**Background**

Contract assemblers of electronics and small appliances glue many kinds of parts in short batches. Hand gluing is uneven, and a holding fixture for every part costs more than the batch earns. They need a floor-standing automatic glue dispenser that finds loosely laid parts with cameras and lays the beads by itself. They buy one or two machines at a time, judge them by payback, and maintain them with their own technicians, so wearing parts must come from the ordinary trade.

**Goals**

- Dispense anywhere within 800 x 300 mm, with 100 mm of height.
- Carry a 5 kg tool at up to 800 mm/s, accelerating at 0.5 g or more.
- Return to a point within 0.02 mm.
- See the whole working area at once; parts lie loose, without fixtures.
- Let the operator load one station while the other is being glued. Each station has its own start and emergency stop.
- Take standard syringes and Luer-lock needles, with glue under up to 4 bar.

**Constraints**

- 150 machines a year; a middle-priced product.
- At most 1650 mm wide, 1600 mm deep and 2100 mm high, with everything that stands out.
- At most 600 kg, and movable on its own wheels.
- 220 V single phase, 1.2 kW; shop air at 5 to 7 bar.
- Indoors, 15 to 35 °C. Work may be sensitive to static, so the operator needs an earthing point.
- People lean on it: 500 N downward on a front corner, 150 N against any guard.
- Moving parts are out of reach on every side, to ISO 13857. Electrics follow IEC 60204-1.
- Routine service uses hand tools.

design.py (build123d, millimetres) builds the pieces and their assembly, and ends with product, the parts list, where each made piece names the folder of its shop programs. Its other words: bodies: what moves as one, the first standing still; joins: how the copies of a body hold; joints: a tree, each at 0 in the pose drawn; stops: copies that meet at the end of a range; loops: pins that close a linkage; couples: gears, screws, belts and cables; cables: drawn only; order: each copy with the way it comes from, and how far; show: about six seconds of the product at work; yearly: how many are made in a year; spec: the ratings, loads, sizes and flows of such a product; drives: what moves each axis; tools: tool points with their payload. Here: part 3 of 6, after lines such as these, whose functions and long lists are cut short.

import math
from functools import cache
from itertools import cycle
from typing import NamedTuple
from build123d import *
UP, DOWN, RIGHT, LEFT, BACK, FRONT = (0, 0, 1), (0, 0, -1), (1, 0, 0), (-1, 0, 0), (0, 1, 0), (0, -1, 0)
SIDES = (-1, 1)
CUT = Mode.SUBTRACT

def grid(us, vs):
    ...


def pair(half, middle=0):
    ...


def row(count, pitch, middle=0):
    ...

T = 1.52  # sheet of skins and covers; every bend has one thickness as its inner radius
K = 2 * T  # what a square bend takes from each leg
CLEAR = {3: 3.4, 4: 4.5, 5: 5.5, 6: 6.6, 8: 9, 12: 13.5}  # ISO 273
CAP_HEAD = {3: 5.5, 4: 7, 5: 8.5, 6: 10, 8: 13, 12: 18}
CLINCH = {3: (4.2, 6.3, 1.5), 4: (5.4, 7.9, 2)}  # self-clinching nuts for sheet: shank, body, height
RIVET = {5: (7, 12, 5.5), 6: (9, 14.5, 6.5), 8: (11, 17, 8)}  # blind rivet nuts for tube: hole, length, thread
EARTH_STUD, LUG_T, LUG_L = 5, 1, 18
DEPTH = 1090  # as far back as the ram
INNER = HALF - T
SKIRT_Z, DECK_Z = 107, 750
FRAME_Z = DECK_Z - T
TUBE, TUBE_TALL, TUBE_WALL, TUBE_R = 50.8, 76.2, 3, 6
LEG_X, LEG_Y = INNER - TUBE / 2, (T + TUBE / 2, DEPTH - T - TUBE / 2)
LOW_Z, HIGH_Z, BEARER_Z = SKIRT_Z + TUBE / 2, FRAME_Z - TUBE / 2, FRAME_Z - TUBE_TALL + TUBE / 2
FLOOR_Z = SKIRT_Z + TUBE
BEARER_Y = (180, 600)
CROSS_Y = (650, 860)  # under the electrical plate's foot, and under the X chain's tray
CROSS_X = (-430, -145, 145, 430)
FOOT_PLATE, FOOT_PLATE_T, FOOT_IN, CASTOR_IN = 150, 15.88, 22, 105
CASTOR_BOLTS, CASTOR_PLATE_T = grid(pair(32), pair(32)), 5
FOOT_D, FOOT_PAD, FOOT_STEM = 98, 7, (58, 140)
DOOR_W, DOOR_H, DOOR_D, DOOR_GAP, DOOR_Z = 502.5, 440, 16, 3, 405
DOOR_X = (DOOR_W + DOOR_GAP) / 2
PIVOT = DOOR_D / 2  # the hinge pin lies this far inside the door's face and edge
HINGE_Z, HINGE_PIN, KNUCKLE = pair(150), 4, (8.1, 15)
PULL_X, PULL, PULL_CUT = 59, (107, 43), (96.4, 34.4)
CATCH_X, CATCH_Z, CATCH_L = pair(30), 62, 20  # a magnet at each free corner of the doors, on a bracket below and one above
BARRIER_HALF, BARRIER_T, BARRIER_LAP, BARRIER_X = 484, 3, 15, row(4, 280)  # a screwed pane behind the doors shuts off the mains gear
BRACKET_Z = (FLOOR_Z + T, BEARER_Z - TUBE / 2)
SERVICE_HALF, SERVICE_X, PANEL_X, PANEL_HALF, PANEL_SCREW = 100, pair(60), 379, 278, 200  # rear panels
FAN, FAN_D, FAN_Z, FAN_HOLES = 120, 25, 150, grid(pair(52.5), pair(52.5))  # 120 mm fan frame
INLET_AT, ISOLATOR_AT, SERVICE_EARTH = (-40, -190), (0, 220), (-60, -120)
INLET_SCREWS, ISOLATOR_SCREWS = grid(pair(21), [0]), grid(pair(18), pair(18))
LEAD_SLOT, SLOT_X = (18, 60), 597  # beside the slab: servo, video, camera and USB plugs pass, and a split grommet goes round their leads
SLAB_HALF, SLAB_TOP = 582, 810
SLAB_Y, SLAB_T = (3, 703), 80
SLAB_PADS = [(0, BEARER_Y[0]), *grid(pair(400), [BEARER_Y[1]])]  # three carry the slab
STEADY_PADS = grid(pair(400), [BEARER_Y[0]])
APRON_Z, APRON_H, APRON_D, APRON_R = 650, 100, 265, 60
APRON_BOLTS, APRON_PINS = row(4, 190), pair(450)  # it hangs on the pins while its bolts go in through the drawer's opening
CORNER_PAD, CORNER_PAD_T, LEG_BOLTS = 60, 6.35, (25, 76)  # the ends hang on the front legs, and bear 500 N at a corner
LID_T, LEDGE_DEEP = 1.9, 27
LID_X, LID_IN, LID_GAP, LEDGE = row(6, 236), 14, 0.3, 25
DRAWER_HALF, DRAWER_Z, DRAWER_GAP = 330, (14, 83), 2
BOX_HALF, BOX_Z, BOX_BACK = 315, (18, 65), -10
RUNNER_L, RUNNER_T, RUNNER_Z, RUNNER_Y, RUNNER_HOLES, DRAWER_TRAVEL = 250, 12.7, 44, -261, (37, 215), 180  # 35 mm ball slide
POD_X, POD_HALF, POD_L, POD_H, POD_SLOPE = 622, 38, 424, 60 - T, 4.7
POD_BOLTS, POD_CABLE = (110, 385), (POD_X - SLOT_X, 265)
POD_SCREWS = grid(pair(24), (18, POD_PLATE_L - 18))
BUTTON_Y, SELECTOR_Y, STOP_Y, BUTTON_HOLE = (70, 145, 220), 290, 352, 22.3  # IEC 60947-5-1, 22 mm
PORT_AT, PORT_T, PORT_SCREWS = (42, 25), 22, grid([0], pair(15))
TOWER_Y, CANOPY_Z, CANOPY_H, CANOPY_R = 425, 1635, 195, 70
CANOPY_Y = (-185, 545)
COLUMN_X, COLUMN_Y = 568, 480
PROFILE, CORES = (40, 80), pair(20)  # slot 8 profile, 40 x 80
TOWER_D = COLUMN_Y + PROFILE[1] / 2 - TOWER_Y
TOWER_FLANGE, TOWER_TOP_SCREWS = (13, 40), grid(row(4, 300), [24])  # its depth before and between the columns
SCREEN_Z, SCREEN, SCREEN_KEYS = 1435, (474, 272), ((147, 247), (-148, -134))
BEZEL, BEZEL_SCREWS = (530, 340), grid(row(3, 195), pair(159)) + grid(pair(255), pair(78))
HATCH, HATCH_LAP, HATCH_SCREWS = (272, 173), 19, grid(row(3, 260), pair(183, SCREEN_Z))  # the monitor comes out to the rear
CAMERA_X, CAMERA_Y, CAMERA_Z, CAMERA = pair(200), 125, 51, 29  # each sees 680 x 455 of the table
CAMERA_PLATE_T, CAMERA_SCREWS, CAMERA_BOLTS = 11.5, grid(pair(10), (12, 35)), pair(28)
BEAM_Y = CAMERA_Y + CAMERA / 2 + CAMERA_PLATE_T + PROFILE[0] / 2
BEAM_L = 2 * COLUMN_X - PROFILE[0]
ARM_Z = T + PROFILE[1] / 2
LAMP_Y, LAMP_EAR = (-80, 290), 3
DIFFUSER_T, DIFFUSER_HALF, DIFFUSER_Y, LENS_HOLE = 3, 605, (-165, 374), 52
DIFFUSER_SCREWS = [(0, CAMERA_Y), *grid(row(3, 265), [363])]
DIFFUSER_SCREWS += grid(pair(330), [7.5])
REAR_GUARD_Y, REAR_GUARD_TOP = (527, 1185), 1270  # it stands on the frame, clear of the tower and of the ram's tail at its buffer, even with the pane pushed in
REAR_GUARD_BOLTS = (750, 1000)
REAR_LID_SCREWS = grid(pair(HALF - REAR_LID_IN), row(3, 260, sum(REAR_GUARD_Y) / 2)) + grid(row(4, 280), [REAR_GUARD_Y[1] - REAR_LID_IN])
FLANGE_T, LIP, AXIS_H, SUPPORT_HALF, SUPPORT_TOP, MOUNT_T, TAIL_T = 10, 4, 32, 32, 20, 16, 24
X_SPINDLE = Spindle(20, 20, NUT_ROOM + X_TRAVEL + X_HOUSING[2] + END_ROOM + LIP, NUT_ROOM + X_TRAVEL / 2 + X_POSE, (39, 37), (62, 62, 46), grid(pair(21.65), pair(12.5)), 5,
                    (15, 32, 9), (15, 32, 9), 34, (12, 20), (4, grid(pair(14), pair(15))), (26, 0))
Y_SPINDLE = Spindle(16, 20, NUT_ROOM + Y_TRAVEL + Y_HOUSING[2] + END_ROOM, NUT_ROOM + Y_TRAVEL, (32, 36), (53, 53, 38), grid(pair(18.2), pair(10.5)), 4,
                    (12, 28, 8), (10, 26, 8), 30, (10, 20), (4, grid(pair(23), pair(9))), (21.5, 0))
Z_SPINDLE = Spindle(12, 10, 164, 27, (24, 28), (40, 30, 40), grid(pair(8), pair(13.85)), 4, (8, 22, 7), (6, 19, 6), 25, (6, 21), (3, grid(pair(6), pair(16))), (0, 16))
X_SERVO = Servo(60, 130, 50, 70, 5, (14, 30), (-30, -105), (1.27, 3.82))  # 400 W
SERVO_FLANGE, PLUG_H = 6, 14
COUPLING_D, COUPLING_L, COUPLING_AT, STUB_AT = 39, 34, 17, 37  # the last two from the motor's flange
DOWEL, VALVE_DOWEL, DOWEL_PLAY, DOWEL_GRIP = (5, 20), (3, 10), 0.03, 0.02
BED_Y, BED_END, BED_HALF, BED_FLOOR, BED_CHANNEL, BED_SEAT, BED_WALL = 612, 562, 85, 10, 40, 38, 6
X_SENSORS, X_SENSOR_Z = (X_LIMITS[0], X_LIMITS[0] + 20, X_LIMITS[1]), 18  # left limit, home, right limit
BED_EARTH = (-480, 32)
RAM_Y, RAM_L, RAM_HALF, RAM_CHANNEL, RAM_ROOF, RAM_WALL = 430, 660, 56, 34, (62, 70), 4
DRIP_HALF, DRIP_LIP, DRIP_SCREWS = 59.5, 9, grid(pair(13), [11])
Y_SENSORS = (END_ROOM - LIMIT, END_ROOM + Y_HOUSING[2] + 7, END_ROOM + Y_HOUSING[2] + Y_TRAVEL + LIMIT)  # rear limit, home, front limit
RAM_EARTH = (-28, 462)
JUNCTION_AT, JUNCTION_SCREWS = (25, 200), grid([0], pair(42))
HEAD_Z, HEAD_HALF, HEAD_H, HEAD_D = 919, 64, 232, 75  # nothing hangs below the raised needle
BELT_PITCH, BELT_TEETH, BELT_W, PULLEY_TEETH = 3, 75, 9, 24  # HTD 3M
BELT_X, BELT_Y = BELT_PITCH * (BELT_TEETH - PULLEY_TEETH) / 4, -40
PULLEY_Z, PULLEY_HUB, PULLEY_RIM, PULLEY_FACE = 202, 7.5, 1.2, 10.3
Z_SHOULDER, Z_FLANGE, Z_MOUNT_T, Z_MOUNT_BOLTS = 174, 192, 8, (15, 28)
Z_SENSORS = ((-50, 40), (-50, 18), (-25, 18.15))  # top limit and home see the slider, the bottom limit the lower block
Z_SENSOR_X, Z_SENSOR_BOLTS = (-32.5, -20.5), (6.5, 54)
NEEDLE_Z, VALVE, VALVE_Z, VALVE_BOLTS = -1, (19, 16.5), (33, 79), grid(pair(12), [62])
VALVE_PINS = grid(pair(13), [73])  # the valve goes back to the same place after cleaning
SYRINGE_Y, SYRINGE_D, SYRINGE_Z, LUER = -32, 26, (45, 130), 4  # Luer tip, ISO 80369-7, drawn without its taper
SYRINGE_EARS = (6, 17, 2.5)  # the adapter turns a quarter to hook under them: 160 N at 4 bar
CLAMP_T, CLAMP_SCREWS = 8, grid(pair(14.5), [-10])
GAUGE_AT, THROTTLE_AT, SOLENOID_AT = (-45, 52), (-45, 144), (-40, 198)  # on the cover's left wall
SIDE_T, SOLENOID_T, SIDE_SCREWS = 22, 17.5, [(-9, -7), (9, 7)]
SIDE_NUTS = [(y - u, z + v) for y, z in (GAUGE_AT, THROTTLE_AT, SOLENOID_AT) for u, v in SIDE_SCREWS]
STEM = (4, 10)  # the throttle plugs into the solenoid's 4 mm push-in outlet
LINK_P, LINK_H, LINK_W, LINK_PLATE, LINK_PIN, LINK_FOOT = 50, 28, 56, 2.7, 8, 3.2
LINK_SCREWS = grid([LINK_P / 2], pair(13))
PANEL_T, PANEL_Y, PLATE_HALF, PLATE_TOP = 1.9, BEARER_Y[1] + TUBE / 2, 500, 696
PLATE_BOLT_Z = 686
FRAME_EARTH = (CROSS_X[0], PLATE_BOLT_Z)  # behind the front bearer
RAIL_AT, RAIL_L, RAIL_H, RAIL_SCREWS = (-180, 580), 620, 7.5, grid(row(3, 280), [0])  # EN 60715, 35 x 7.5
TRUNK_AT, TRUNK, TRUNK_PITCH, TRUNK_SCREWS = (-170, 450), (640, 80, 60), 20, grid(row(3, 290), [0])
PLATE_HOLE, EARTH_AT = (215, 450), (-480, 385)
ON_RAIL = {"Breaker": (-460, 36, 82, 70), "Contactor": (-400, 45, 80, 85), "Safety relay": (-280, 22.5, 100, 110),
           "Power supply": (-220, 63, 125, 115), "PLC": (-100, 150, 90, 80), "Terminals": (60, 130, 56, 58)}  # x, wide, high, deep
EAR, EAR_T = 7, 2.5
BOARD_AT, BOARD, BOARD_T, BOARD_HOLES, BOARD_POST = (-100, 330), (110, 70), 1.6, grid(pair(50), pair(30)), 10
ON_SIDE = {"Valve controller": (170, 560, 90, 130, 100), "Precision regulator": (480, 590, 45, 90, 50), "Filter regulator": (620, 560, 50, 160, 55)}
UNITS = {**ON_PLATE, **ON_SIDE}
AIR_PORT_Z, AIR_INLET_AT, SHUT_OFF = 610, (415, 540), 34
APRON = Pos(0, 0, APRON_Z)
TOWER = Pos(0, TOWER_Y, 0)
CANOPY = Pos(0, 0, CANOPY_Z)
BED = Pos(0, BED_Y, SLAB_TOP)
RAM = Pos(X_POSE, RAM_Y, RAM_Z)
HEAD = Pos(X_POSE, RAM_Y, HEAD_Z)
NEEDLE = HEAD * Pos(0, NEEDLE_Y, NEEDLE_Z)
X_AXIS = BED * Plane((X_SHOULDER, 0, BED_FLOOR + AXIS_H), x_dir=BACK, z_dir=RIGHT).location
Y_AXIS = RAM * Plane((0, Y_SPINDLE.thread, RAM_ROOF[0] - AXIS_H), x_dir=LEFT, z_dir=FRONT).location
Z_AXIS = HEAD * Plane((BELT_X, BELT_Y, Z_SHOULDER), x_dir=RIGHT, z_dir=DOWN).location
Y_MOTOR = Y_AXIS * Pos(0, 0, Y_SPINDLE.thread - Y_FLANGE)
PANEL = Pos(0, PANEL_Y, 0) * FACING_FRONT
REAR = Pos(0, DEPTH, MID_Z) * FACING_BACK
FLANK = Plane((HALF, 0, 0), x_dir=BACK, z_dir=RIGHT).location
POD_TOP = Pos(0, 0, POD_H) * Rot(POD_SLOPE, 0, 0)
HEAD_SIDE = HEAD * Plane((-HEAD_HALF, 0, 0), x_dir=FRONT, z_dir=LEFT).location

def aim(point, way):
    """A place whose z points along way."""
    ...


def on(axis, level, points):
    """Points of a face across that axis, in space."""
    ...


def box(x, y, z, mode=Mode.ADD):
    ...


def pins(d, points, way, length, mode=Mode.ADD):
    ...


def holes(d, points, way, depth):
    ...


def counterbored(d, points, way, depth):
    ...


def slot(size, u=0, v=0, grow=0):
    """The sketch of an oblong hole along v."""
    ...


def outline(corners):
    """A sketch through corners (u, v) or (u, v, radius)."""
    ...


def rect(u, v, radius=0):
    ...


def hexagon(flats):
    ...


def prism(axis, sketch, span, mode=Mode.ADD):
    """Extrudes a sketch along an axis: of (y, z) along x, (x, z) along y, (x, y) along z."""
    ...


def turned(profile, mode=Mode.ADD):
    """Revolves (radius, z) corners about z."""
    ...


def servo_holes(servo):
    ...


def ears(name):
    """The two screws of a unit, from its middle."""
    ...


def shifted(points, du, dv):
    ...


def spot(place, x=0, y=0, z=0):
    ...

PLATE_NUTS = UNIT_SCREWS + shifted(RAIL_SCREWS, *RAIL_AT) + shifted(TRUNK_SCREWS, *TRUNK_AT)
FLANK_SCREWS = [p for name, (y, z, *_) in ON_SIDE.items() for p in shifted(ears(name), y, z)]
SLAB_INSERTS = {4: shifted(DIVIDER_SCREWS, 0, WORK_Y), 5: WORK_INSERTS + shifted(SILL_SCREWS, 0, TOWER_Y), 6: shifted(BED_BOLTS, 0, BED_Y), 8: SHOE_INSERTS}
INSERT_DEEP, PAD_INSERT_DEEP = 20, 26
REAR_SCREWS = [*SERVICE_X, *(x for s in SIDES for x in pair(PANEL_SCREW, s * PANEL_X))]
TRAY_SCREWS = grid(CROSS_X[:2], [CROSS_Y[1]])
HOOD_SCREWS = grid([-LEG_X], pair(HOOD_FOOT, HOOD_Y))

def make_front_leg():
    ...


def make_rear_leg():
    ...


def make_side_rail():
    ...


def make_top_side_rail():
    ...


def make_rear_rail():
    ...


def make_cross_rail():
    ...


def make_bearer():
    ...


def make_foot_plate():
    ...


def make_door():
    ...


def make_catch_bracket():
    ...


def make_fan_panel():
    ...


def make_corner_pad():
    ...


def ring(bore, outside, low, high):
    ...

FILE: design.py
def make_clinch_nut(d):
    shank, body, high = CLINCH[d]
    with BuildPart() as nut:
        turned([(d / 2, -0.9), (shank / 2, -0.9), (shank / 2, 0), (body / 2, 0), (body / 2, high), (d / 2, high)])
    return nut.part


def make_rivet_nut(d):
    """Without its knurl, and before its neck folds to a collar."""
    hole, length, thread = RIVET[d]
    r, neck = hole / 2, 0.56 * d
    with BuildPart() as nut:
        turned([(neck, 0), (r + 0.4, 0), (r, -0.4), (r, 0.4 - length), (r - 0.4, -length), (d / 2, -length), (d / 2, thread - length), (neck, thread - length)])
    return nut.part


def make_stud(d=EARTH_STUD):
    """Self-clinching, its head flush with the sheet."""
    r = d / 2
    with BuildPart() as stud:
        turned([(0, 0), (r, 0), (r, 11.4), (r - 0.6, 12), (0, 12)])
    return stud.part


def make_dowel(d, length):
    with BuildPart() as pin:
        Cylinder(d / 2, length, align=(Align.CENTER, Align.CENTER, Align.MIN))
        chamfer(pin.edges().filter_by(GeomType.CIRCLE), 0.5)
    return pin.part


def make_slot_nut():
    with BuildPart() as nut:
        half = [(3.9, 1.2), (3.9, 0), (6.75, 0), (6.75, -4), (4.4, -6.4)]
        prism("x", outline(half + [(-y, z) for y, z in half[::-1]]), pair(10))
        Hole(2.5)
    return nut.part


def standoff(d, length, stud):
    with BuildPart() as post:
        prism("z", hexagon(CAP_HEAD[d]), (0, length))
        pins(d, [(0, 0, 0)], DOWN, stud)
        holes(d, [(0, 0, length)], DOWN, 2 * d)
    return post.part


def grommet(hole, sheet):
    r, lip = hole / 2, hole / 2 + min(2, hole / 8)
    with BuildPart() as rubber:
        turned([(r - 3, 2.5), (lip, 2.5, 1), (lip, 0), (r, 0), (r, -sheet), (lip, -sheet), (lip, -sheet - 2.5, 1), (r - 3, -sheet - 2.5)])
    return rubber.part


def split_grommet(sheet):
    with BuildPart() as rubber:
        prism("z", slot(LEAD_SLOT), (-sheet, 0))
        for span in ((0, 2.5), (-sheet - 2.5, -sheet)):
            prism("z", slot(LEAD_SLOT, grow=2), span)
        prism("z", slot(LEAD_SLOT, grow=-3), pair(sheet + 2.5), CUT)
        box(pair(0.2), (0, LEAD_SLOT[1]), pair(sheet + 2.5), CUT)
    return rubber.part


def make_slab():
    with BuildPart() as slab:
        box(pair(SLAB_HALF), SLAB_Y, (-SLAB_T, 0))
        chamfer(slab.edges().group_by(Axis.Z)[-1], 1.5)
        for d, places in SLAB_INSERTS.items():  # bonded stainless inserts
            holes(d, on("z", 0, places), DOWN, INSERT_DEEP)
        holes(12, on("z", -SLAB_T, SLAB_PADS + STEADY_PADS), UP, PAD_INSERT_DEEP)
    return slab.part


def make_foot():
    r = FOOT_D / 2
    with BuildPart() as foot:
        turned([(0, FOOT_PAD), (r, FOOT_PAD), (r, 17, 2), (17, 31), (0, 31)])
        prism("z", hexagon(24), (31, FOOT_STEM[0]))
        pins(16, [(0, 0, FOOT_STEM[0])], UP, FOOT_STEM[1] - FOOT_STEM[0])
    return foot.part


def make_foot_pad():
    with BuildPart() as pad:
        turned([(0, 0), (FOOT_D / 2 - 1, 0, 2), (FOOT_D / 2 - 1, FOOT_PAD), (0, FOOT_PAD)])
    return pad.part


WHEEL_D, WHEEL_W, WHEEL_AT = 63, 44, (18, -56.5)


def make_castor_fork():
    trail, drop = WHEEL_AT
    with BuildPart() as fork:
        prism("z", rect(pair(41), pair(41), 8), (-CASTOR_PLATE_T, 0))
        holes(CLEAR[8], on("z", 0, CASTOR_BOLTS), DOWN, CASTOR_PLATE_T)
        pins(70, [(0, 0, -CASTOR_PLATE_T)], DOWN, 16)
        cheek = outline([(-24, -18), (24, -18), (trail + 16, drop - 14, 10), (trail - 14, drop - 14, 10)])
        for s in SIDES:
            prism("x", cheek, (s * (WHEEL_W / 2 + 0.5), s * (WHEEL_W / 2 + 3)))
        pins(10, [(-WHEEL_W / 2 - 7, trail - 2, drop)], RIGHT, WHEEL_W + 14)
    return fork.part


def make_castor_wheel():
    with BuildPart() as wheel:
        turned([(5.05, -WHEEL_W / 2), (WHEEL_D / 2, -WHEEL_W / 2, 6), (WHEEL_D / 2, WHEEL_W / 2, 6), (5.05, WHEEL_W / 2)])
    return wheel.part


def make_hinge_hook():
    """The fixed half of a concealed hinge, about its pin; the door's rim meets it at 90 degrees."""
    skin = T - PIVOT
    with BuildPart() as hook:
        prism("z", outline([(0, 1.75), (-PIVOT, 1.75), (-PIVOT, 12.5), (13.5, 12.5), (13.5, skin), (36, skin), (36, -3), (17, -3), (17, 16, 3), (-11.5, 16, 3), (-11.5, -1.75, 3), (0, -1.75)]), pair(8))
        Cylinder(3.9, 16)
        Hole(HINGE_PIN / 2 + 0.05)
    return hook.part


def make_hinge_leaf():
    skin = T - PIVOT
    with BuildPart() as leaf:
        box((-24, 3.5), (skin, -4.2), pair(KNUCKLE[1]))
        for s in SIDES:
            prism("z", outline([(-3.5, -5), (3.5, -5), (3.5, 3.5, 3.4), (-3.5, 3.5, 3.4)]), [s * z for z in KNUCKLE])
        Hole(HINGE_PIN / 2)
    return leaf.part


def make_hinge_pin():
    """It is tapped in from above when the coated door is hung; drawn without the knurl under its head."""
    r, end = HINGE_PIN / 2, KNUCKLE[1]
    with BuildPart() as pin:
        turned([(0, -end - 1), (r - 0.6, -end - 1), (r, -end), (r, end), (3.5, end), (3.5, end + 2, 0.5), (0, end + 2)])
    return pin.part


def make_pull_shell():
    half = PULL[1] / 2
    with BuildPart() as shell:
        prism("x", outline([(-half, 0), (-17, 0), (-17, -13, 5), (17, -13, 5), (17, 0), (half, 0), (half, 2), (4, 2), (4, -1), (15.5, -1),
                            (15.5, -11.5, 3.5), (-15.5, -11.5, 3.5), (-15.5, 2), (-half, 2)]), pair(44))
    return shell.part


def make_pull_ends():
    length, edge = PULL[0] / 2, PULL_CUT[0] / 2
    with BuildPart() as end:
        prism("z", rect((44, length), pair(PULL[1] / 2), 2), (0, 3))
        prism("x", rect(pair(17), (-13, 0)), (44, 45.5))
        prism("y", outline([(edge - 1.5, 0), (edge - 0.2, 0), (edge - 0.2, -T), (edge + 0.6, -T), (edge - 0.6, -12), (edge - 1.5, -12)]), pair(8))  # the clip
    return end.part


def make_door_catch():
    with BuildPart() as catch:
        turned([(0, 0), (8, 0), (8, CATCH_L, 1), (0, CATCH_L)])
        holes(4, [(0, 0, 0)], UP, 9)
    return catch.part


def make_runner():
    """The cabinet's half of a ball slide; it opens toward +x."""
    with BuildPart() as runner:
        half = [(17.5, 0, 1), (17.5, 10.5), (16.3, 10.5), (16.3, 9), (10.55, 9), (10.55, 4), (16.3, 4), (16.3, 1.2)]
        prism("x", outline(half + [(-y, *rest) for y, *rest in half[::-1]]), (-RUNNER_L, 0))
        pins(7, [(-x, 0, 0) for x in RUNNER_HOLES], UP, 3.2)
        holes(4, [(-x, 0, 0) for x in RUNNER_HOLES], UP, 3.2)
    return runner.part


def make_runner_tongue():
    with BuildPart() as tongue:
        half = [(10.5, RUNNER_T, 1), (10.5, 3.5), (9.3, 3.5), (9.3, RUNNER_T - 1.2)]
        prism("x", outline(half + [(-y, *rest) for y, *rest in half[::-1]]), (3 - RUNNER_L, 0))
        pins(7, [(-x, 0, RUNNER_T) for x in RUNNER_HOLES], DOWN, 4)
        holes(4, [(-x, 0, RUNNER_T) for x in RUNNER_HOLES], DOWN, 4)
    return tongue.part


def make_keyboard():
    with BuildPart() as keyboard:
        prism("z", rect(pair(180), pair(64), 6), (0, 11))
        with Locations((0, 0, 13)), GridLocations(23, 23, 15, 5):
            Box(19, 19, 4)
    return keyboard.part


def make_mouse():
    with BuildPart() as mouse:
        prism("z", rect(pair(30), pair(52), 28), (0, 30))
        fillet(mouse.edges().group_by(Axis.Z)[-1], 20)
    return mouse.part


BUTTON_DEEP, STOP_DEEP = 32, 42


def button_barrel(deep):
    turned([(0, 0), (11, 0), (11, -14), (10, -14), (10, -deep), (0, -deep)])


def make_push_button():
    with BuildPart() as button:
        button_barrel(BUTTON_DEEP)
        turned([(0, 0), (13.5, 0), (13.5, 4), (11.5, 7), (9.5, 7), (9.5, 5), (9, 5), (9, 10, 1.5), (0, 10)])
    return button.part


def make_selector():
    with BuildPart() as selector:
        button_barrel(BUTTON_DEEP)
        turned([(0, 0), (14.5, 0), (14.5, 11, 1.5), (11, 11), (11, 15), (0, 15)])
        prism("x", outline([(-13, 14), (13, 14), (13, 28, 3), (-11, 25, 3)]), pair(3.5))
    return selector.part


def make_stop_body():
    with BuildPart() as body:
        button_barrel(STOP_DEEP)
        turned([(0, 0), (14.5, 0), (14.5, 8), (11, 13), (0, 13)])
    return body.part


def make_stop_head():
    with BuildPart() as head:
        turned([(0, 13), (10, 13), (12, 17), (18, 19), (18, 28, 3), (0, 30)])
    return head.part


def make_earth_socket():
    with BuildPart() as socket:
        turned([(2, 15), (6, 15, 1), (6, 0), (4, 0), (4, -12), (0, -12), (0, 2), (2, 2)])
    return socket.part


def make_service_port():
    with BuildPart() as port:
        prism("z", rect(pair(16), pair(23), 3), (0, PORT_T))
        box(pair(6.5), pair(3), (PORT_T - 9, PORT_T), CUT)  # USB type A
        counterbored(3, on("z", PORT_T, PORT_SCREWS), DOWN, PORT_T)
    return port.part


def make_monitor():
    x, y = SCREEN[0] / 2, SCREEN[1] / 2
    with BuildPart() as case:
        prism("z", rect(pair(BEZEL[0] / 2), pair(BEZEL[1] / 2), 4), (-2, 0))
        prism("z", rect(pair(x + 12), pair(y + 12), 6), (-38, -2))
        box(pair(x), pair(y), (0, K))
        box(pair(x - 3), pair(y - 4), (K - 2, K), CUT)
        box(*SCREEN_KEYS, (0, K + 2))
        pins(7, on("z", K + 2, grid(row(5, 19, sum(SCREEN_KEYS[0]) / 2), [sum(SCREEN_KEYS[1]) / 2])), UP, 1)
        pins(10, on("z", 0, BEZEL_SCREWS), DOWN, 9)
        holes(4, on("z", 0, BEZEL_SCREWS), DOWN, 9)
    return case.part


def make_screen():
    with BuildPart() as glass:
        box(pair(SCREEN[0] / 2 - 4.5), pair(SCREEN[1] / 2 - 5.5), (K - 2, K - 0.5))
    return glass.part


CAMERA_H, C_MOUNT = 42, 25.4


def make_camera():
    with BuildPart() as camera:
        prism("z", rect(pair(CAMERA / 2), pair(CAMERA / 2), 1.5), (0, CAMERA_H))
        pins(CAMERA - 1, [(0, 0, 0)], DOWN, 8)
        holes(C_MOUNT, [(0, 0, -8)], UP, 7)  # C-mount
        holes(3, on("y", CAMERA / 2, CAMERA_SCREWS), FRONT, 5)
        box(pair(8), pair(6), (CAMERA_H, CAMERA_H + 12))  # its plug
    return camera.part


def make_lens():
    front = -CAMERA_Z - DIFFUSER_T
    with BuildPart() as lens:
        turned([(0, -4), (C_MOUNT / 2, -4), (C_MOUNT / 2, -8), (15, -8), (15, -14), (17, -14), (17, -22), (15, -22), (15, -26), (17, -26), (17, -38),
                (25, front + 8), (25, front), (23.5, front), (13, -41), (0, -41)])
    return lens.part


def make_lamp():
    with BuildPart() as lamp:
        box(pair(BEAM_L / 2 - 8), pair(60), (-12, 0))
        prism("z", rect(pair(COLUMN_X + 16), pair(60), 4), (0, LAMP_EAR))
        holes(CLEAR[5] + 1, on("z", 0, grid(pair(COLUMN_X), [0])), UP, LAMP_EAR)
    return lamp.part

def make_fan():
    with BuildPart() as fan:
        prism("z", rect(pair(FAN / 2), pair(FAN / 2), 6), (-FAN_D, 0))
        Hole(FAN / 2 - 3)
        pins(44, [(0, 0, -1)], DOWN, FAN_D - 1)
        box(pair(FAN / 2), pair(2.5), (-FAN_D, 3 - FAN_D))
        with Locations((0, 0, -11)), PolarLocations(37, 7):
            Box(36, 26, 1.5, rotation=(35, 0, 0))
        holes(4, on("z", 0, FAN_HOLES), DOWN, FAN_D)
    return fan.part


def make_fan_filter():
    with BuildPart() as guard:
        prism("z", rect(pair(FAN / 2 + 3), pair(FAN / 2 + 3), 7), (0, 8))
        with GridLocations(1, 10, 1, 9):
            Box(FAN - 26, 7, 16, mode=CUT)
        holes(CLEAR[4], on("z", 0, FAN_HOLES), UP, 8)
    return guard.part


def make_inlet():
    with BuildPart() as inlet:
        prism("z", rect(pair(26), pair(16), 4), (0, 3))
        prism("z", rect(pair(16), pair(12), 2), (-26, 0))
        prism("z", rect(pair(14.5), pair(10.5), 2), (-18, 3), CUT)
        for x, y in ((-6.5, -4), (6.5, -4), (0, 4)):
            box(pair(2.5, x), pair(1, y), (-18, -4))
        holes(CLEAR[3], on("z", 0, INLET_SCREWS), UP, 3)
    return inlet.part


def make_isolator():
    with BuildPart() as switch:
        prism("z", rect(pair(24), pair(24), 4), (-55, 0))
        box(pair(2.5), pair(2.5), (0, 14))
        holes(4, on("z", 0, ISOLATOR_SCREWS), DOWN, 12)
    return switch.part


def make_isolator_handle():
    with BuildPart() as handle:
        prism("z", rect(pair(32), pair(32), 5), (0, 5))
        pins(38, [(0, 0, 5)], UP, 12)
        prism("z", rect(pair(6), pair(26), 5), (5, 30))
        box(pair(2.55), pair(2.55), (0, 14), CUT)
        holes(CLEAR[4], on("z", 0, ISOLATOR_SCREWS), UP, 5)
    return handle.part


def make_air_inlet():
    with BuildPart() as union:
        prism("z", hexagon(19), (0, 6))
        turned([(0, 18), (7, 18), (7, 0), (8, 0), (8, -14), (6.5, -14), (6.5, -20), (0, -20)])
        Hole(3)
    return union.part


def make_din_rail():
    with BuildPart() as rail:
        half = [(13.5, 0), (13.5, RAIL_H - 1), (17.5, RAIL_H - 1), (17.5, RAIL_H), (12.5, RAIL_H), (12.5, 1)]
        prism("x", outline(half + [(-y, z) for y, z in half[::-1]]), pair(RAIL_L / 2))
        holes(CLEAR[4], on("z", 0, RAIL_SCREWS), UP, 1)
    return rail.part


def make_trunking():
    x, y, deep = TRUNK[0] / 2, TRUNK[1] / 2, TRUNK[2]
    with BuildPart() as duct:
        box(pair(x), pair(y), (0, deep))
        box(pair(x), pair(y - 1.5), (1.5, deep), CUT)
        with Locations((0, 0, 8)), GridLocations(TRUNK_PITCH, 1, TRUNK[0] // TRUNK_PITCH, 1):
            Box(TRUNK_PITCH / 2, 2 * y, deep, align=(Align.CENTER, Align.CENTER, Align.MIN), mode=CUT)
        holes(CLEAR[4], on("z", 0, TRUNK_SCREWS), UP, 1.5)
    return duct.part


def make_trunking_lid():
    y, deep = TRUNK[1] / 2, TRUNK[2]
    with BuildPart() as lid:
        box(pair(TRUNK[0] / 2), pair(y + 1.5), (deep - 4, deep + 1.5))
        box(pair(TRUNK[0] / 2), pair(y), (deep - 4, deep), CUT)
    return lid.part


@cache
def rail_unit(name):
    """A unit that clips on the DIN rail, with a row of terminals above and below its face."""
    _, wide, high, deep = ON_RAIL[name]
    x, y, front = wide / 2, high / 2, RAIL_H + deep
    half = [(18, RAIL_H), (18, RAIL_H - 1), (17, RAIL_H - 1), (18, RAIL_H - 4), (19.2, RAIL_H - 4), (19.2, RAIL_H), (y, RAIL_H), (y, front - 10), (0.55 * y, front - 10), (0.55 * y, front)]
    with BuildPart() as unit:
        prism("x", outline(half + [(-v, z) for v, z in half[::-1]]), pair(x))
        holes(4.5, on("z", front - 10, grid(row(min(int(wide // 10), 12), 10), pair(0.78 * y))), DOWN, 4)
        box(pair(0.6 * x), pair(0.25 * y), (front, front + 3))
    return unit.part


def eared_case(name):
    *_, wide, high, deep = UNITS[name]
    prism("z", rect(pair(11), pair(high / 2 + 2 * EAR - 1), 3), (0, EAR_T))
    holes(CLEAR[4], on("z", 0, ears(name)), UP, EAR_T)
    return wide / 2, high / 2, deep


def make_mains_filter():
    with BuildPart() as unit:
        x, y, deep = eared_case("Mains filter")
        prism("y", outline([(-x, 0), (x, 0), (x, deep, 5), (-x, deep, 5)]), pair(y))
    return unit.part


def make_servo_drive():
    with BuildPart() as unit:
        x, y, deep = eared_case("Servo drive")
        box(pair(x), pair(y), (0, deep))
        for z in row(6, 14, deep - 50):  # heat sink
            box((x - 10, x), pair(y), pair(4, z), CUT)
        box(pair(15, -4), (y - 24, y - 10), (deep - 1, deep), CUT)  # display
        for across, up in (((-18, -7), (-65, 20)), ((0, 10), (-5, 35)), ((0, 10), (-55, -20))):  # power, control and encoder plugs
            box(across, up, (deep, deep + 12))
    return unit.part


def make_valve_controller():
    with BuildPart() as unit:
        x, y, deep = eared_case("Valve controller")
        prism("z", rect(pair(x + 4), pair(y + 2), 5), (0, EAR_T))  # its face lies on the cabinet's side, its case inside
        prism("z", rect(pair(x), pair(y), 4), (-deep, 0))
        box(pair(30), (15, 45), (EAR_T - 1, EAR_T), CUT)
        pins(18, on("z", EAR_T, grid(pair(20), [-25])), UP, 14)
    return unit.part


def make_computer():
    with BuildPart() as unit:
        x, y, deep = eared_case("Computer")
        box(pair(x), pair(y), (0, deep))
        with Locations((0, 0, deep)), GridLocations(16, 1, 15, 1):
            Box(9, 2 * y, 24, mode=CUT)  # fins
    return unit.part


def regulator(name, shut_off=0):
    """Body with its ports, knob above, bowl below and gauge in front; a shut-off valve of that length stands before it."""
    with BuildPart() as unit:
        x, y, deep = eared_case(name)
        port = AIR_PORT_Z - ON_SIDE[name][1]
        box((-x, x + shut_off), pair(16, port), (0, deep))
        pins(1.6 * x, [(0, -y, deep / 2 + 1)], BACK, y + port)
        pins(1.2 * x, [(0, port, deep / 2 + 1)], BACK, y - port)
        pins(40, [(0, port, deep)], UP, 18)
        if shut_off:
            box(pair(12, x + shut_off / 2), pair(4, port), (deep, deep + 16))
            holes(11.8, [(x + shut_off, port, deep / 2)], LEFT, 12)  # G1/4, for the shop's air
    return unit.part


def make_ring_terminal():
    with BuildPart() as lug:
        prism("z", rect((-5, 12), pair(5), 4.5), (0, LUG_T))
        pins(5, [(LUG_L, 0, 2.5)], LEFT, 10)
        holes(CLEAR[EARTH_STUD], [(0, 0, 0)], UP, LUG_T)
    return lug.part


JUNCTION_H, JUNCTION_PORTS = 20, row(10, 7)


def make_junction_box():
    with BuildPart() as unit:
        prism("z", rect(pair(12), pair(48), 4), (0, 3))
        prism("z", rect(pair(12), pair(36), 2), (0, JUNCTION_H - 3))
        pins(6, on("z", 0, grid([0], JUNCTION_PORTS)), UP, JUNCTION_H)
        holes(CLEAR[4], on("z", 0, JUNCTION_SCREWS), UP, 3)
    return unit.part


# ---------------------------------------------------------------- motion parts
def rail_section(guide, play=0):
    w, h = guide.rail[0] / 2 + play, guide.rail[1]
    waist = w - 0.13 * h
    half = [(w, -play), (w, 0.45 * h), (waist, 0.58 * h), (waist, 0.68 * h), (w, 0.8 * h), (w, 0.95 * h + play), (w - 0.05 * h, h + play)]
    return outline(half + [(-y, z) for y, z in half[::-1]])


def guide_rail(guide):
    with BuildPart() as rail:
        prism("x", rail_section(guide), pair(guide.rail[2] / 2))
        with Locations((0, 0, guide.rail[1])), GridLocations(guide.pitch, 1, guide.count, 1):
            CounterBoreHole(CLEAR[guide.screw] / 2, CAP_HEAD[guide.screw] / 2 + 0.4, guide.sunk)
    return rail.part


def guide_block(guide):
    (wide, top, under), (steel, seals) = guide.block, guide.lengths
    with BuildPart() as block:
        box(pair(steel / 2), pair(wide / 2), (under, top))
        box(pair(seals / 2), pair(wide / 2 - 0.6), (under, top - 1))
        prism("x", rail_section(guide, 0.05), pair(seals / 2), CUT)
        holes(guide.screw, on("z", top, guide.holes), DOWN, guide.deep)
    return block.part


def groove_of(spindle):
    """DIN 471: groove diameter and clip thickness."""
    return {15: (14.3, 1), 10: (9.6, 1), 6: (5.7, 0.7)}[spindle.loose[0]]


def ball_screw(spindle, flat=False):
    r, j, stub, tail = spindle.d / 2, spindle.fixed[0] / 2, spindle.stub[0] / 2, spindle.loose[0] / 2
    end, clip = -spindle.journal - spindle.stub[1], spindle.thread + spindle.loose[2]
    groove, thick = groove_of(spindle)
    with BuildPart() as screw:
        turned([(0, end), (stub - 0.5, end), (stub, end + 0.5), (stub, -spindle.journal), (j - 0.5, -spindle.journal), (j, 0.5 - spindle.journal), (j, 0), (r, 0),
                (r, spindle.thread), (tail, spindle.thread), (tail, clip), (groove / 2, clip), (groove / 2, clip + thick + 0.1), (tail, clip + thick + 0.1),
                (tail, clip + 2.5), (tail - 0.5, clip + 3), (0, clip + 3)])
        if flat:
            box(pair(stub), (stub - 0.5, stub), (end, -spindle.journal - 2), CUT)
    return screw.part


def ball_nut(spindle):
    (body, length), (flange, x, y) = spindle.nut, spindle.flange
    with BuildPart() as nut:
        pins(flange, [(0, 0, 0)], DOWN, FLANGE_T)
        box(pair(x / 2), pair(y / 2), (-FLANGE_T, 0), Mode.INTERSECT)
        turned([(0, 0), (body / 2, 0), (body / 2, length - 0.8), (body / 2 - 0.8, length), (0, length)])
        holes(CLEAR[spindle.bolt], on("z", 0, spindle.bolts), DOWN, FLANGE_T)
        Hole(spindle.d / 2 + 0.2)
    return nut.part


def shoulder_of(bearing):
    return bearing[0] + 0.32 * (bearing[1] - bearing[0])


RACE = 0.7  # how deep the balls run in the inner ring


def inner_ring(bearing):
    bore, r, middle = bearing[0] / 2, shoulder_of(bearing) / 2, bearing[2] / 2
    with BuildPart() as inner:
        turned([(bore, 0), (r, 0), (r, middle - 1.5), (r - RACE, middle - 0.6), (r - RACE, middle + 0.6), (r, middle + 1.5), (r, 2 * middle), (bore, 2 * middle)])
    return inner.part


def outer_ring(bearing):
    """With its balls and shields."""
    inside, r, width = shoulder_of(bearing) / 2 + 0.05, bearing[1] / 2, bearing[2]
    with BuildPart() as outer:
        turned([(inside, 0.4), (r - 2.5, 0.4), (r - 2.5, 0), (r - 0.3, 0), (r, 0.3), (r, width - 0.3), (r - 0.3, width), (r - 2.5, width), (r - 2.5, width - 0.4), (inside, width - 0.4),
                (inside, width / 2 + 1.45), (inside - RACE, width / 2 + 0.55), (inside - RACE, width / 2 - 0.55), (inside, width / 2 - 1.45)])
    return outer.part


LOCK_NUT_L = 10


def lock_nut(spindle):
    nose = shoulder_of(spindle.fixed) - 0.5
    with BuildPart() as nut:
        pins(nose, [(0, 0, 0)], DOWN, LOCK_NUT_L)
        prism("z", hexagon(round(nose + 1.5)), (-LOCK_NUT_L, -4))
        Hole(spindle.fixed[0] / 2)
    return nut.part


def circlip(spindle):
    groove, thick = groove_of(spindle)
    with BuildPart() as clip:
        pins(1.15 * groove + 1.6, [(0, 0, 0)], UP, thick)
        Hole(groove / 2)
        box(pair(0.1 * groove), (0, groove), (0, thick), CUT)
    return clip.part


def servo_case(servo):
    half, relief = servo.side / 2, servo_holes(servo)[-1][0] - CAP_HEAD[servo.screw] / 2 - 0.6
    with BuildPart() as case:
        prism("z", rect(pair(half), pair(half), 3), (-servo.length, 0))
        for x, y in grid(SIDES, SIDES):  # the corners give way to the screws
            prism("z", outline([(x * relief, y * relief, 3), (x * servo.side, y * relief), (x * servo.side, y * servo.side), (x * relief, y * servo.side)]), (-servo.length, -SERVO_FLANGE), CUT)
        pins(servo.pilot, [(0, 0, 0)], UP, 3)
        holes(CLEAR[servo.screw], on("z", 0, servo_holes(servo)), DOWN, SERVO_FLANGE)
        holes(servo.shaft[0] + 0.1, [(0, 0, 3)], DOWN, servo.length - 10)
        for z in servo.plugs:  # power, then encoder
            box(pair(9), (half, half + PLUG_H), pair(10, z))
    return case.part


def servo_shaft(servo, flat=False):
    r, out = servo.shaft[0] / 2, servo.shaft[1]
    with BuildPart() as shaft:
        turned([(0, 8 - servo.length), (r, 8 - servo.length), (r, out - 0.5), (r - 0.5, out), (0, out)])
        if flat:
            box(pair(r), (-r, 0.5 - r), (6, out), CUT)
    return shaft.part


def coupling(spindle):
    """Two clamp hubs with a disc pack between them."""
    r, hub = COUPLING_D / 2, 14.5
    with BuildPart() as unit:
        turned([(0, 0), (r, 0), (r, hub), (r - 7, hub), (r - 7, 16.4), (r - 1, 16.4), (r - 1, COUPLING_L - 16.4), (r - 7, COUPLING_L - 16.4),
                (r - 7, COUPLING_L - hub), (r, COUPLING_L - hub), (r, COUPLING_L), (0, COUPLING_L)])
        for bore, end, way in ((X_SERVO.shaft[0], 0, 1), (spindle.stub[0], COUPLING_L, -1)):
            holes(bore, [(0, 0, end)], (0, 0, way), hub + 1)
            box(pair(0.6), (0, r), (end, end + way * (hub - 2)), CUT)
            holes(8, [(5, 12.5, end + way * 6)], RIGHT, r)
            pins(4, [(-5, 12.5, end + way * 6)], RIGHT, 10)
            pins(7, [(5, 12.5, end + way * 6)], RIGHT, 4)
    return unit.part


def make_buffer(d, length):
    with BuildPart() as buffer:
        turned([(0, -5), (2, -5), (2, 0), (d / 2, 0), (d / 2, length, 1), (0, length)])
    return buffer.part


SENSOR_TAIL = 16


@cache
def barrel_sensor(reach):
    """Its lock nut bears on z = 0."""
    with BuildPart() as sensor:
        turned([(0, -reach), (4, -reach), (4, SENSOR_TAIL - 4), (2.5, SENSOR_TAIL), (0, SENSOR_TAIL)])
        prism("z", hexagon(11), (0, 3))
    return sensor.part


BELT_R = PULLEY_TEETH * BELT_PITCH / (2 * math.pi)
BELT_LAND, BELT_TOOTH, BELT_BACK = 0.4, 1.1, 0.8


def pulley(bore, phase):
    r, low = BELT_R - BELT_LAND, PULLEY_HUB + PULLEY_RIM
    top = low + PULLEY_FACE
    with BuildPart() as wheel:
        turned([(bore / 2, 0), (8, 0), (8, PULLEY_HUB), (13, PULLEY_HUB), (13, low), (r, low), (r, top), (13, top), (13, top + PULLEY_RIM), (bore / 2, top + PULLEY_RIM)])
        with Locations((0, 0, low + PULLEY_FACE / 2)), PolarLocations(r - 0.2, PULLEY_TEETH, phase):
            Cylinder(1.05, PULLEY_FACE, mode=CUT)
        holes(4, [(0, 0, PULLEY_HUB / 2)], FRONT, 8)
    return wheel.part


def make_belt():
    def along(s):
        """A place on the pitch line, its y outward."""
        run, turn = 2 * BELT_X, math.pi * BELT_R
        half, s = divmod(s, run + turn)
        start = Rot(0, 0, 180 * half) * Pos(min(s, run) - BELT_X, 0)
        return start * Rot(0, 0, -math.degrees(max(s - run, 0) / BELT_R)) * Pos(0, BELT_R)

    teeth = [tuple((along((k + 0.5) * BELT_PITCH + u) * Pos(0, -BELT_LAND - deep)).position)[:2]
             for k in range(BELT_TEETH) for u, deep in ((-0.95, -0.05), (-0.45, BELT_TOOTH), (0.45, BELT_TOOTH), (0.95, -0.05))]
    with BuildPart() as belt:
        with BuildSketch():
            SlotCenterToCenter(2 * BELT_X, 2 * (BELT_R + BELT_BACK))
            Polygon(*teeth[::-1], align=None, mode=CUT)
        extrude(amount=BELT_W / 2, both=True)
    return belt.part


def chain_link(step, foot=0):
    """Cheeks outside at its eye and inside at its pin. foot: +1 for the fixed end, -1 for the moving end."""
    r, outer = LINK_H / 2, LINK_W / 2
    stop = (r + 0.3) * math.cos(math.radians(100.5 - step))  # the cheek's corner meets the next link here
    eye = outline([(-r, -r, r - 0.01), (LINK_P - stop, -r), (LINK_P - stop, r), (-r, r, r - 0.01)])
    pin = outline([(stop, -r), (LINK_P + r, -r, r - 0.01), (LINK_P + r, r, r - 0.01), (stop, r)])
    middle = pair(8, LINK_P / 2)
    with BuildPart() as link:
        for s in SIDES:
            inside = s * (outer - 2 * LINK_PLATE - 0.2)
            if foot <= 0:
                prism("y", eye, (s * (outer - LINK_PLATE), s * outer))
                holes(LINK_H + 0.6, [(LINK_P, s * outer, 0)], (0, -s, 0), LINK_PLATE)
                holes(LINK_PIN + 0.2, [(0, s * outer, 0)], (0, -s, 0), LINK_PLATE)
            if foot >= 0:
                prism("y", pin, (inside, s * (outer - LINK_PLATE - 0.2)))
                holes(LINK_H + 0.6, [(0, inside, 0)], (0, s, 0), LINK_PLATE)
                pins(LINK_PIN, [(LINK_P, inside, 0)], (0, s, 0), 2 * LINK_PLATE)
            box(middle, (inside, s * outer), pair(r))
            if not foot:
                box(middle, pair(outer), (s * (r - 2), s * r))
        if foot:
            box(middle, pair(outer), (foot * (r - LINK_FOOT), foot * r))
            holes(CLEAR[4], on("z", -r, LINK_SCREWS), UP, LINK_H)
            for y in row(5, 8.5):  # the comb that the cables are tied to
                box((LINK_P / 2 - foot * 7, LINK_P / 2 - foot * 20), pair(2, y), (foot * (r - LINK_FOOT), foot * (r - LINK_FOOT / 2)))
    return link.part


# ---------------------------------------------------------------- dispensing parts
VALVE_MOTOR_TOP, ELBOW_Z = 132, 155


def make_valve():
    (x, y), (low, top) = VALVE, VALVE_Z
    with BuildPart() as valve:
        prism("z", rect(pair(x), pair(y), 3), VALVE_Z)
        turned([(0, 15), (LUER / 2, 15), (LUER / 2, 22), (5, 22), (8, low), (0, low)])
        pins(22, [(0, 0, top)], UP, VALVE_MOTOR_TOP - top)  # the auger's geared motor
        prism("z", rect(pair(7), (SYRINGE_Y - 7, 0), 4), (low, SYRINGE_Z[0]))
        holes(LUER, [(0, SYRINGE_Y, SYRINGE_Z[0])], DOWN, 9)
        holes(2, [(0, SYRINGE_Y, low + 4.5)], BACK, -SYRINGE_Y)
        holes(2, [(0, 0, 15)], UP, low - 9)
        holes(CLEAR[4], on("y", -y, VALVE_BOLTS), BACK, 2 * y)
        holes(VALVE_DOWEL[0] + DOWEL_PLAY, on("y", y, VALVE_PINS), FRONT, VALVE_DOWEL[1] / 2 + 1)
        holes(3, on("z", top, CLAMP_SCREWS), DOWN, 8)
    return valve.part


def make_needle():
    with BuildPart() as needle:
        turned([(0.35, 0), (0.65, 0), (0.65, 10), (2.5, 11), (3.8, 21), (LUER / 2, 21), (LUER / 2, 14), (0.35, 12)])
    return needle.part


def make_syringe():
    r, (low, top) = SYRINGE_D / 2, SYRINGE_Z
    wide, long, thick = SYRINGE_EARS
    with BuildPart() as barrel:
        prism("z", rect(pair(wide), pair(long), wide - 0.5), (top - thick, top))
        holes(2 * (r - 1.7), [(0, 0, top)], DOWN, thick)
        turned([(1, low - 6), (LUER / 2, low - 6), (LUER / 2, low), (4.5, low), (4.5, low + 5), (r, low + 13), (r, top), (r - 1.7, top), (r - 1.7, low + 14), (1, low + 5)])
    return barrel.part


def make_piston():
    r = SYRINGE_D / 2 - 1.7
    with BuildPart() as piston:
        turned([(0, 94), (r, 100), (r, 112), (r - 1, 112), (r - 1, 101), (0, 96)])
    return piston.part


def make_syringe_adapter():
    r, top = SYRINGE_D / 2, SYRINGE_Z[1]
    _, long, thick = SYRINGE_EARS
    with BuildPart() as adapter:
        prism("z", rect(pair(9), pair(long + 3), 8), (top - 6, top + 3))
        holes(SYRINGE_D + 0.4, [(0, 0, top)], DOWN, 6)
        holes(2 * long + 0.6, [(0, 0, top)], DOWN, thick)
        turned([(1.5, top - 12), (r - 1.7, top - 12), (r - 1.7, top), (r + 2.5, top), (r + 2.5, top + 5), (6.5, top + 14),
                (6, ELBOW_Z + 7), (0, ELBOW_Z + 7), (0, ELBOW_Z + 2), (1.5, ELBOW_Z + 2)])
        box((-9, -5), pair(6), pair(7, ELBOW_Z), CUT)
        holes(5, [(-5, 0, ELBOW_Z)], RIGHT, 5)
    return adapter.part


def make_air_elbow():
    """Its stud points to -z, its tube socket along y."""
    with BuildPart() as elbow:
        turned([(0, -3.5), (2.5, -3.5), (2.5, 0), (5, 0), (5, 17, 2), (0, 17)])
        pins(9.5, [(0, 0, 11)], BACK, 12)
        holes(2, [(0, 0, -3.5)], UP, 15)
        holes(4, [(0, 12, 11)], FRONT, 13)
    return elbow.part


def make_thumb_screw():
    with BuildPart() as screw:
        turned([(0, 0), (2, 0), (2, 8), (4.5, 8), (4.5, 12, 0.5), (0, 12)])
    return screw.part


def side_unit(wide, high, thick):
    prism("z", rect(pair(wide / 2), pair(high / 2), 2), (0, thick))
    counterbored(3, on("z", thick, SIDE_SCREWS), DOWN, thick)


def make_height_gauge():
    with BuildPart() as gauge:
        side_unit(40, 32, SIDE_T)
        box(pair(14), (-16, -15), (4, SIDE_T - 4), CUT)  # the beam's window
    return gauge.part


def make_throttle():
    with BuildPart() as throttle:
        side_unit(30, 24, SIDE_T)
        pins(11, [(0, 12, SIDE_T - 8)], BACK, 24)
        pins(STEM[0], [(0, 36, SIDE_T - 8)], BACK, STEM[1])
        pins(7, [(0, 30, SIDE_T - 8)], UP, 27)  # the needle's knob
    return throttle.part


def make_solenoid():
    with BuildPart() as solenoid:
        side_unit(30, 36, SOLENOID_T)
        pins(8, [(6, 18, SOLENOID_T - 5)], BACK, 9)
        holes(STEM[0], [(SOLENOID_AT[0] - THROTTLE_AT[0], -18, SIDE_T - 8)], BACK, STEM[1])
    return solenoid.part


# ================================================================ the machine
def lay(x=0, y=0, z=0, along=RIGHT, normal=UP):
    return Plane((x, y, z), x_dir=along, z_dir=normal).location


def heads(place, axis, level, points, way):
    """Where screws bear on a face, their heads toward way."""
    return [place * aim(p, way) for p in on(axis, level, points)]


def turning(place, spindle):
    """The two bearings of the fixed end."""
    return [place * Pos(0, 0, -k * spindle.fixed[2]) for k in (1, 2)]


HERE = Pos(0, 0, 0)
CORNERS = [Pos(x, y, SKIRT_Z) * Rot(0, 0, turn) for x, y, turn in ((-INNER, T, 0), (INNER, T, 90), (INNER, DEPTH - T, 180), (-INNER, DEPTH - T, 270))]
FEET = [Pos(*spot(corner, FOOT_IN, FOOT_IN)[:2]) for corner in CORNERS]
CASTORS = [Pos(*spot(corner, CASTOR_IN, CASTOR_IN, -FOOT_PLATE_T)) for corner in CORNERS]
DOORS = [Pos(s * DOOR_X, 0, DOOR_Z) * Rot(0, 90 - 90 * s, 0) for s in SIDES]
HINGES = [door * Pos(DOOR_W / 2 - PIVOT, PIVOT, z) for door in DOORS for z in HINGE_Z]
BRACKETS = [Pos(0, T + CATCH_L, z) * Rot(0, turn, 0) for z, turn in zip(BRACKET_Z, (0, 180))]
PULLS = [*(lay(s * PULL_X, 0, DOOR_Z, (0, 0, -s), FRONT) for s in SIDES), APRON * lay(0, -APRON_D, sum(DRAWER_Z) / 2, RIGHT, FRONT)]
RUNNERS = [APRON * lay(s * (BOX_HALF + RUNNER_T), RUNNER_Y, RUNNER_Z, FRONT, (-s, 0, 0)) for s in SIDES]
PODS = [Pos(s * POD_X, 0, DECK_Z) for s in SIDES]
POD_FACES = [pod * POD_TOP * Pos(0, 0, T) for pod in PODS]
BUTTONS = [face * Pos(0, y) for face in POD_FACES for y in BUTTON_Y]
STOPS = [face * Pos(0, STOP_Y) for face in POD_FACES]
SELECTOR = POD_FACES[1] * Pos(0, SELECTOR_Y)
PORT = PODS[1] * lay(POD_HALF, *PORT_AT, BACK, RIGHT)
FAN_PANELS = [REAR * Pos(s * PANEL_X, 0) * Rot(0, 0, 90 + 90 * s) for s in SIDES]
FANS = [panel * Pos(0, FAN_Z) for panel in FAN_PANELS]
SHOES = [Pos(s * COLUMN_X, COLUMN_Y, SLAB_TOP) * Rot(0, 0, 90 - 90 * s) for s in SIDES]
CAMERAS = [CANOPY * Pos(x, CAMERA_Y, CAMERA_Z) for x in CAMERA_X]
LAMPS = [CANOPY * Pos(0, y, T + PROFILE[1]) for y in LAMP_Y]
JUNCTION = RAM * Pos(*JUNCTION_AT, RAM_ROOF[1])
SYRINGE = NEEDLE * Pos(0, SYRINGE_Y)
ELBOW = SYRINGE * lay(-5, 0, ELBOW_Z, FRONT, LEFT)
GAUGE, THROTTLE, SOLENOID = (HEAD_SIDE * Pos(-y, z) for y, z in (GAUGE_AT, THROTTLE_AT, SOLENOID_AT))
X_NUT, Y_NUT, Z_NUT = X_AXIS * Pos(0, 0, X_SPINDLE.seat), Y_AXIS * Pos(0, 0, Y_SPINDLE.seat), Z_AXIS * Pos(0, 0, Z_SPINDLE.seat)
X_TAIL, Y_TAIL, Z_TAIL = X_AXIS * Pos(0, 0, X_SPINDLE.thread), Y_AXIS * Pos(0, 0, Y_SPINDLE.thread), Z_AXIS * Pos(0, 0, Z_SPINDLE.thread)
X_BACK, Y_BACK, Z_BACK = turning(X_AXIS, X_SPINDLE)[1], turning(Y_AXIS, Y_SPINDLE)[1], turning(Z_AXIS, Z_SPINDLE)[1]
X_SENSOR_AT = heads(BED, "y", BED_HALF, grid(X_SENSORS, [X_SENSOR_Z]), BACK)
Y_SENSOR_AT = heads(RAM, "z", RAM_ROOF[1], grid([0], Y_SENSORS), UP)
Z_SENSOR_AT = heads(HEAD, "x", Z_SENSOR_X[0], Z_SENSORS, LEFT)
PULLEYS = [HEAD * Pos(x, BELT_Y, PULLEY_Z) for x in pair(BELT_X)]
Y_MOTOR_AT = Y_MOTOR * Rot(0, 0, 180)  # its plugs stand up through the ram's roof
APRON_LID = APRON * Pos(0, 0, APRON_H - T + LID_T)
LEDGES = (APRON * Pos(0, T - APRON_D, APRON_H - T), CANOPY * Pos(0, T + CANOPY_Y[0], CANOPY_H - T))
ARM_BOLTS = heads(CANOPY * Pos(0, COLUMN_Y), "z", T + PROFILE[1], grid(pair(COLUMN_X), CORES), UP)
BEAM_BOLTS = [CANOPY * aim((s * (BEAM_L / 2 + PROFILE[0]), BEAM_Y, ARM_Z + z), (s, 0, 0)) for s in SIDES for z in CORES]
MOUNT_SCREWS = heads(HEAD * Pos(0, 0, Z_FLANGE), "y", 0, grid([-BELT_X], Z_MOUNT_BOLTS), BACK)
LUGS = [PANEL * lay(*EARTH_AT, 0, LEFT), REAR * lay(*SERVICE_EARTH, -T, BACK, DOWN), lay(FRAME_EARTH[0], BEARER_Y[0] + TUBE / 2, FRAME_EARTH[1], DOWN, BACK),
        BED * lay(BED_EARTH[0], BED_HALF, BED_EARTH[1], RIGHT, BACK), RAM * lay(*RAM_EARTH, RAM_ROOF[1], BACK)]  # plate, service panel, frame, X bed, ram


def set_in(piece, *where):
    """Nuts in that piece, each with its place."""
    return [(piece, place) for place in heads(*where)]


NUTS = {
    "Sheet nut": [*set_in("Head cover-1", HEAD, "x", T - HEAD_HALF, SIDE_NUTS, RIGHT),
                  *(nut for k in (0, 1) for nut in set_in(f"Ledge-{k + 1}", LEDGES[k], "z", -T, grid(LID_X, [LID_IN]), DOWN)),
                  *set_in("Apron tray-1", APRON, "z", APRON_H - K, grid(LID_X, [-LID_IN]), DOWN),
                  *set_in("Canopy tray-1", CANOPY, "z", CANOPY_H - K, grid(LID_X, [CANOPY_Y[1] - LID_IN]), DOWN), *set_in("Canopy tray-1", CANOPY, "z", T, DIFFUSER_SCREWS, UP),
                  *(nut for k in (0, 1) for nut in set_in(f"Pod frame-{k + 1}", PODS[k] * POD_TOP, "z", -T, POD_SCREWS, DOWN)),
                  *set_in("Port cheek-1", PORT, "z", -T, PORT_SCREWS, DOWN), *set_in("Service panel-1", REAR, "z", -T, shifted(INLET_SCREWS, *INLET_AT), DOWN),
                  *set_in("Tower back-1", TOWER, "y", TOWER_D, HATCH_SCREWS, FRONT), *set_in("Electrical plate-1", PANEL, "z", -PANEL_T, shifted(BOARD_HOLES, *BOARD_AT), DOWN)],
    "Plate nut": [*set_in("Electrical plate-1", PANEL, "z", -PANEL_T, PLATE_NUTS, DOWN), *set_in("Control skin-1", FLANK, "z", -T, FLANK_SCREWS, DOWN),
                  *(nut for k in (0, 1) for nut in set_in(f"Catch bracket-{k + 1}", BRACKETS[k], "y", T, grid(BARRIER_X, [CATCH_Z]), BACK)),
                  *set_in("Tower front-1", TOWER, "z", CANOPY_Z - T, TOWER_TOP_SCREWS, DOWN), *set_in("Drip tray-1", HEAD, "y", T, DRIP_SCREWS, BACK),
                  *set_in("Rear guard-1", HERE, "z", REAR_GUARD_TOP - T, REAR_LID_SCREWS, DOWN)],
    "Apron nut": set_in("Apron rail-1", HERE, "y", T, grid(APRON_BOLTS, [BEARER_Z]), FRONT),
    "Rivet nut": [*(nut for k, z in enumerate((LOW_Z, HIGH_Z)) for nut in set_in(f"Rear rail-{k + 1}", HERE, "y", DEPTH - T, grid(REAR_SCREWS, [z]), BACK)),
                  *set_in("Top side rail-1", HERE, "z", FRAME_Z, grid([-LEG_X], POD_BOLTS) + HOOD_SCREWS, UP), *set_in("Top side rail-2", HERE, "z", FRAME_Z, grid([LEG_X], POD_BOLTS), UP),
                  *set_in("Cross rail-1", HERE, "z", FLOOR_Z, grid(CROSS_X, CROSS_Y[:1]), UP), *set_in("Cross rail-2", HERE, "z", FRAME_Z, TRAY_SCREWS, UP),
                  ("Bearer-1", LUGS[2]), *set_in("Bearer-2", HERE, "y", PANEL_Y, grid(CROSS_X, [PLATE_BOLT_Z]), BACK),
                  *(nut for k, x in enumerate(pair(LEG_X)) for nut in set_in(f"Top side rail-{k + 1}", HERE, "z", FRAME_Z, grid([x], REAR_GUARD_BOLTS), UP))],
    "Leg nut": [nut for k, x in enumerate(pair(LEG_X)) for nut in set_in(f"Front leg-{k + 1}", APRON, "y", T, grid([x], LEG_BOLTS), FRONT)],
}

if __name__ == "__main__":
    front_leg, rear_leg, corner_pad, earth_lug, earth_stud, wide_washer = make_front_leg(), make_rear_leg(), make_corner_pad(), make_ring_terminal(), make_stud(), ring(8.4, 24, 0, 2)
    side_rail, top_side_rail, rear_rail, cross_rail, bearer = make_side_rail(), make_top_side_rail(), make_rear_rail(), make_cross_rail(), make_bearer()
    foot_plate, foot, foot_pad, castor_fork, castor_wheel = make_foot_plate(), make_foot(), make_foot_pad(), make_castor_fork(), make_castor_wheel()
    catch_bracket, door, hinge_hook, hinge_leaf, hinge_pin, door_catch = make_catch_bracket(), make_door(), make_hinge_hook(), make_hinge_leaf(), make_hinge_pin(), make_door_catch()
    pull_shell, pull_end, fan_panel, fan, fan_filter = make_pull_shell(), make_pull_ends(), make_fan_panel(), make_fan(), make_fan_filter()
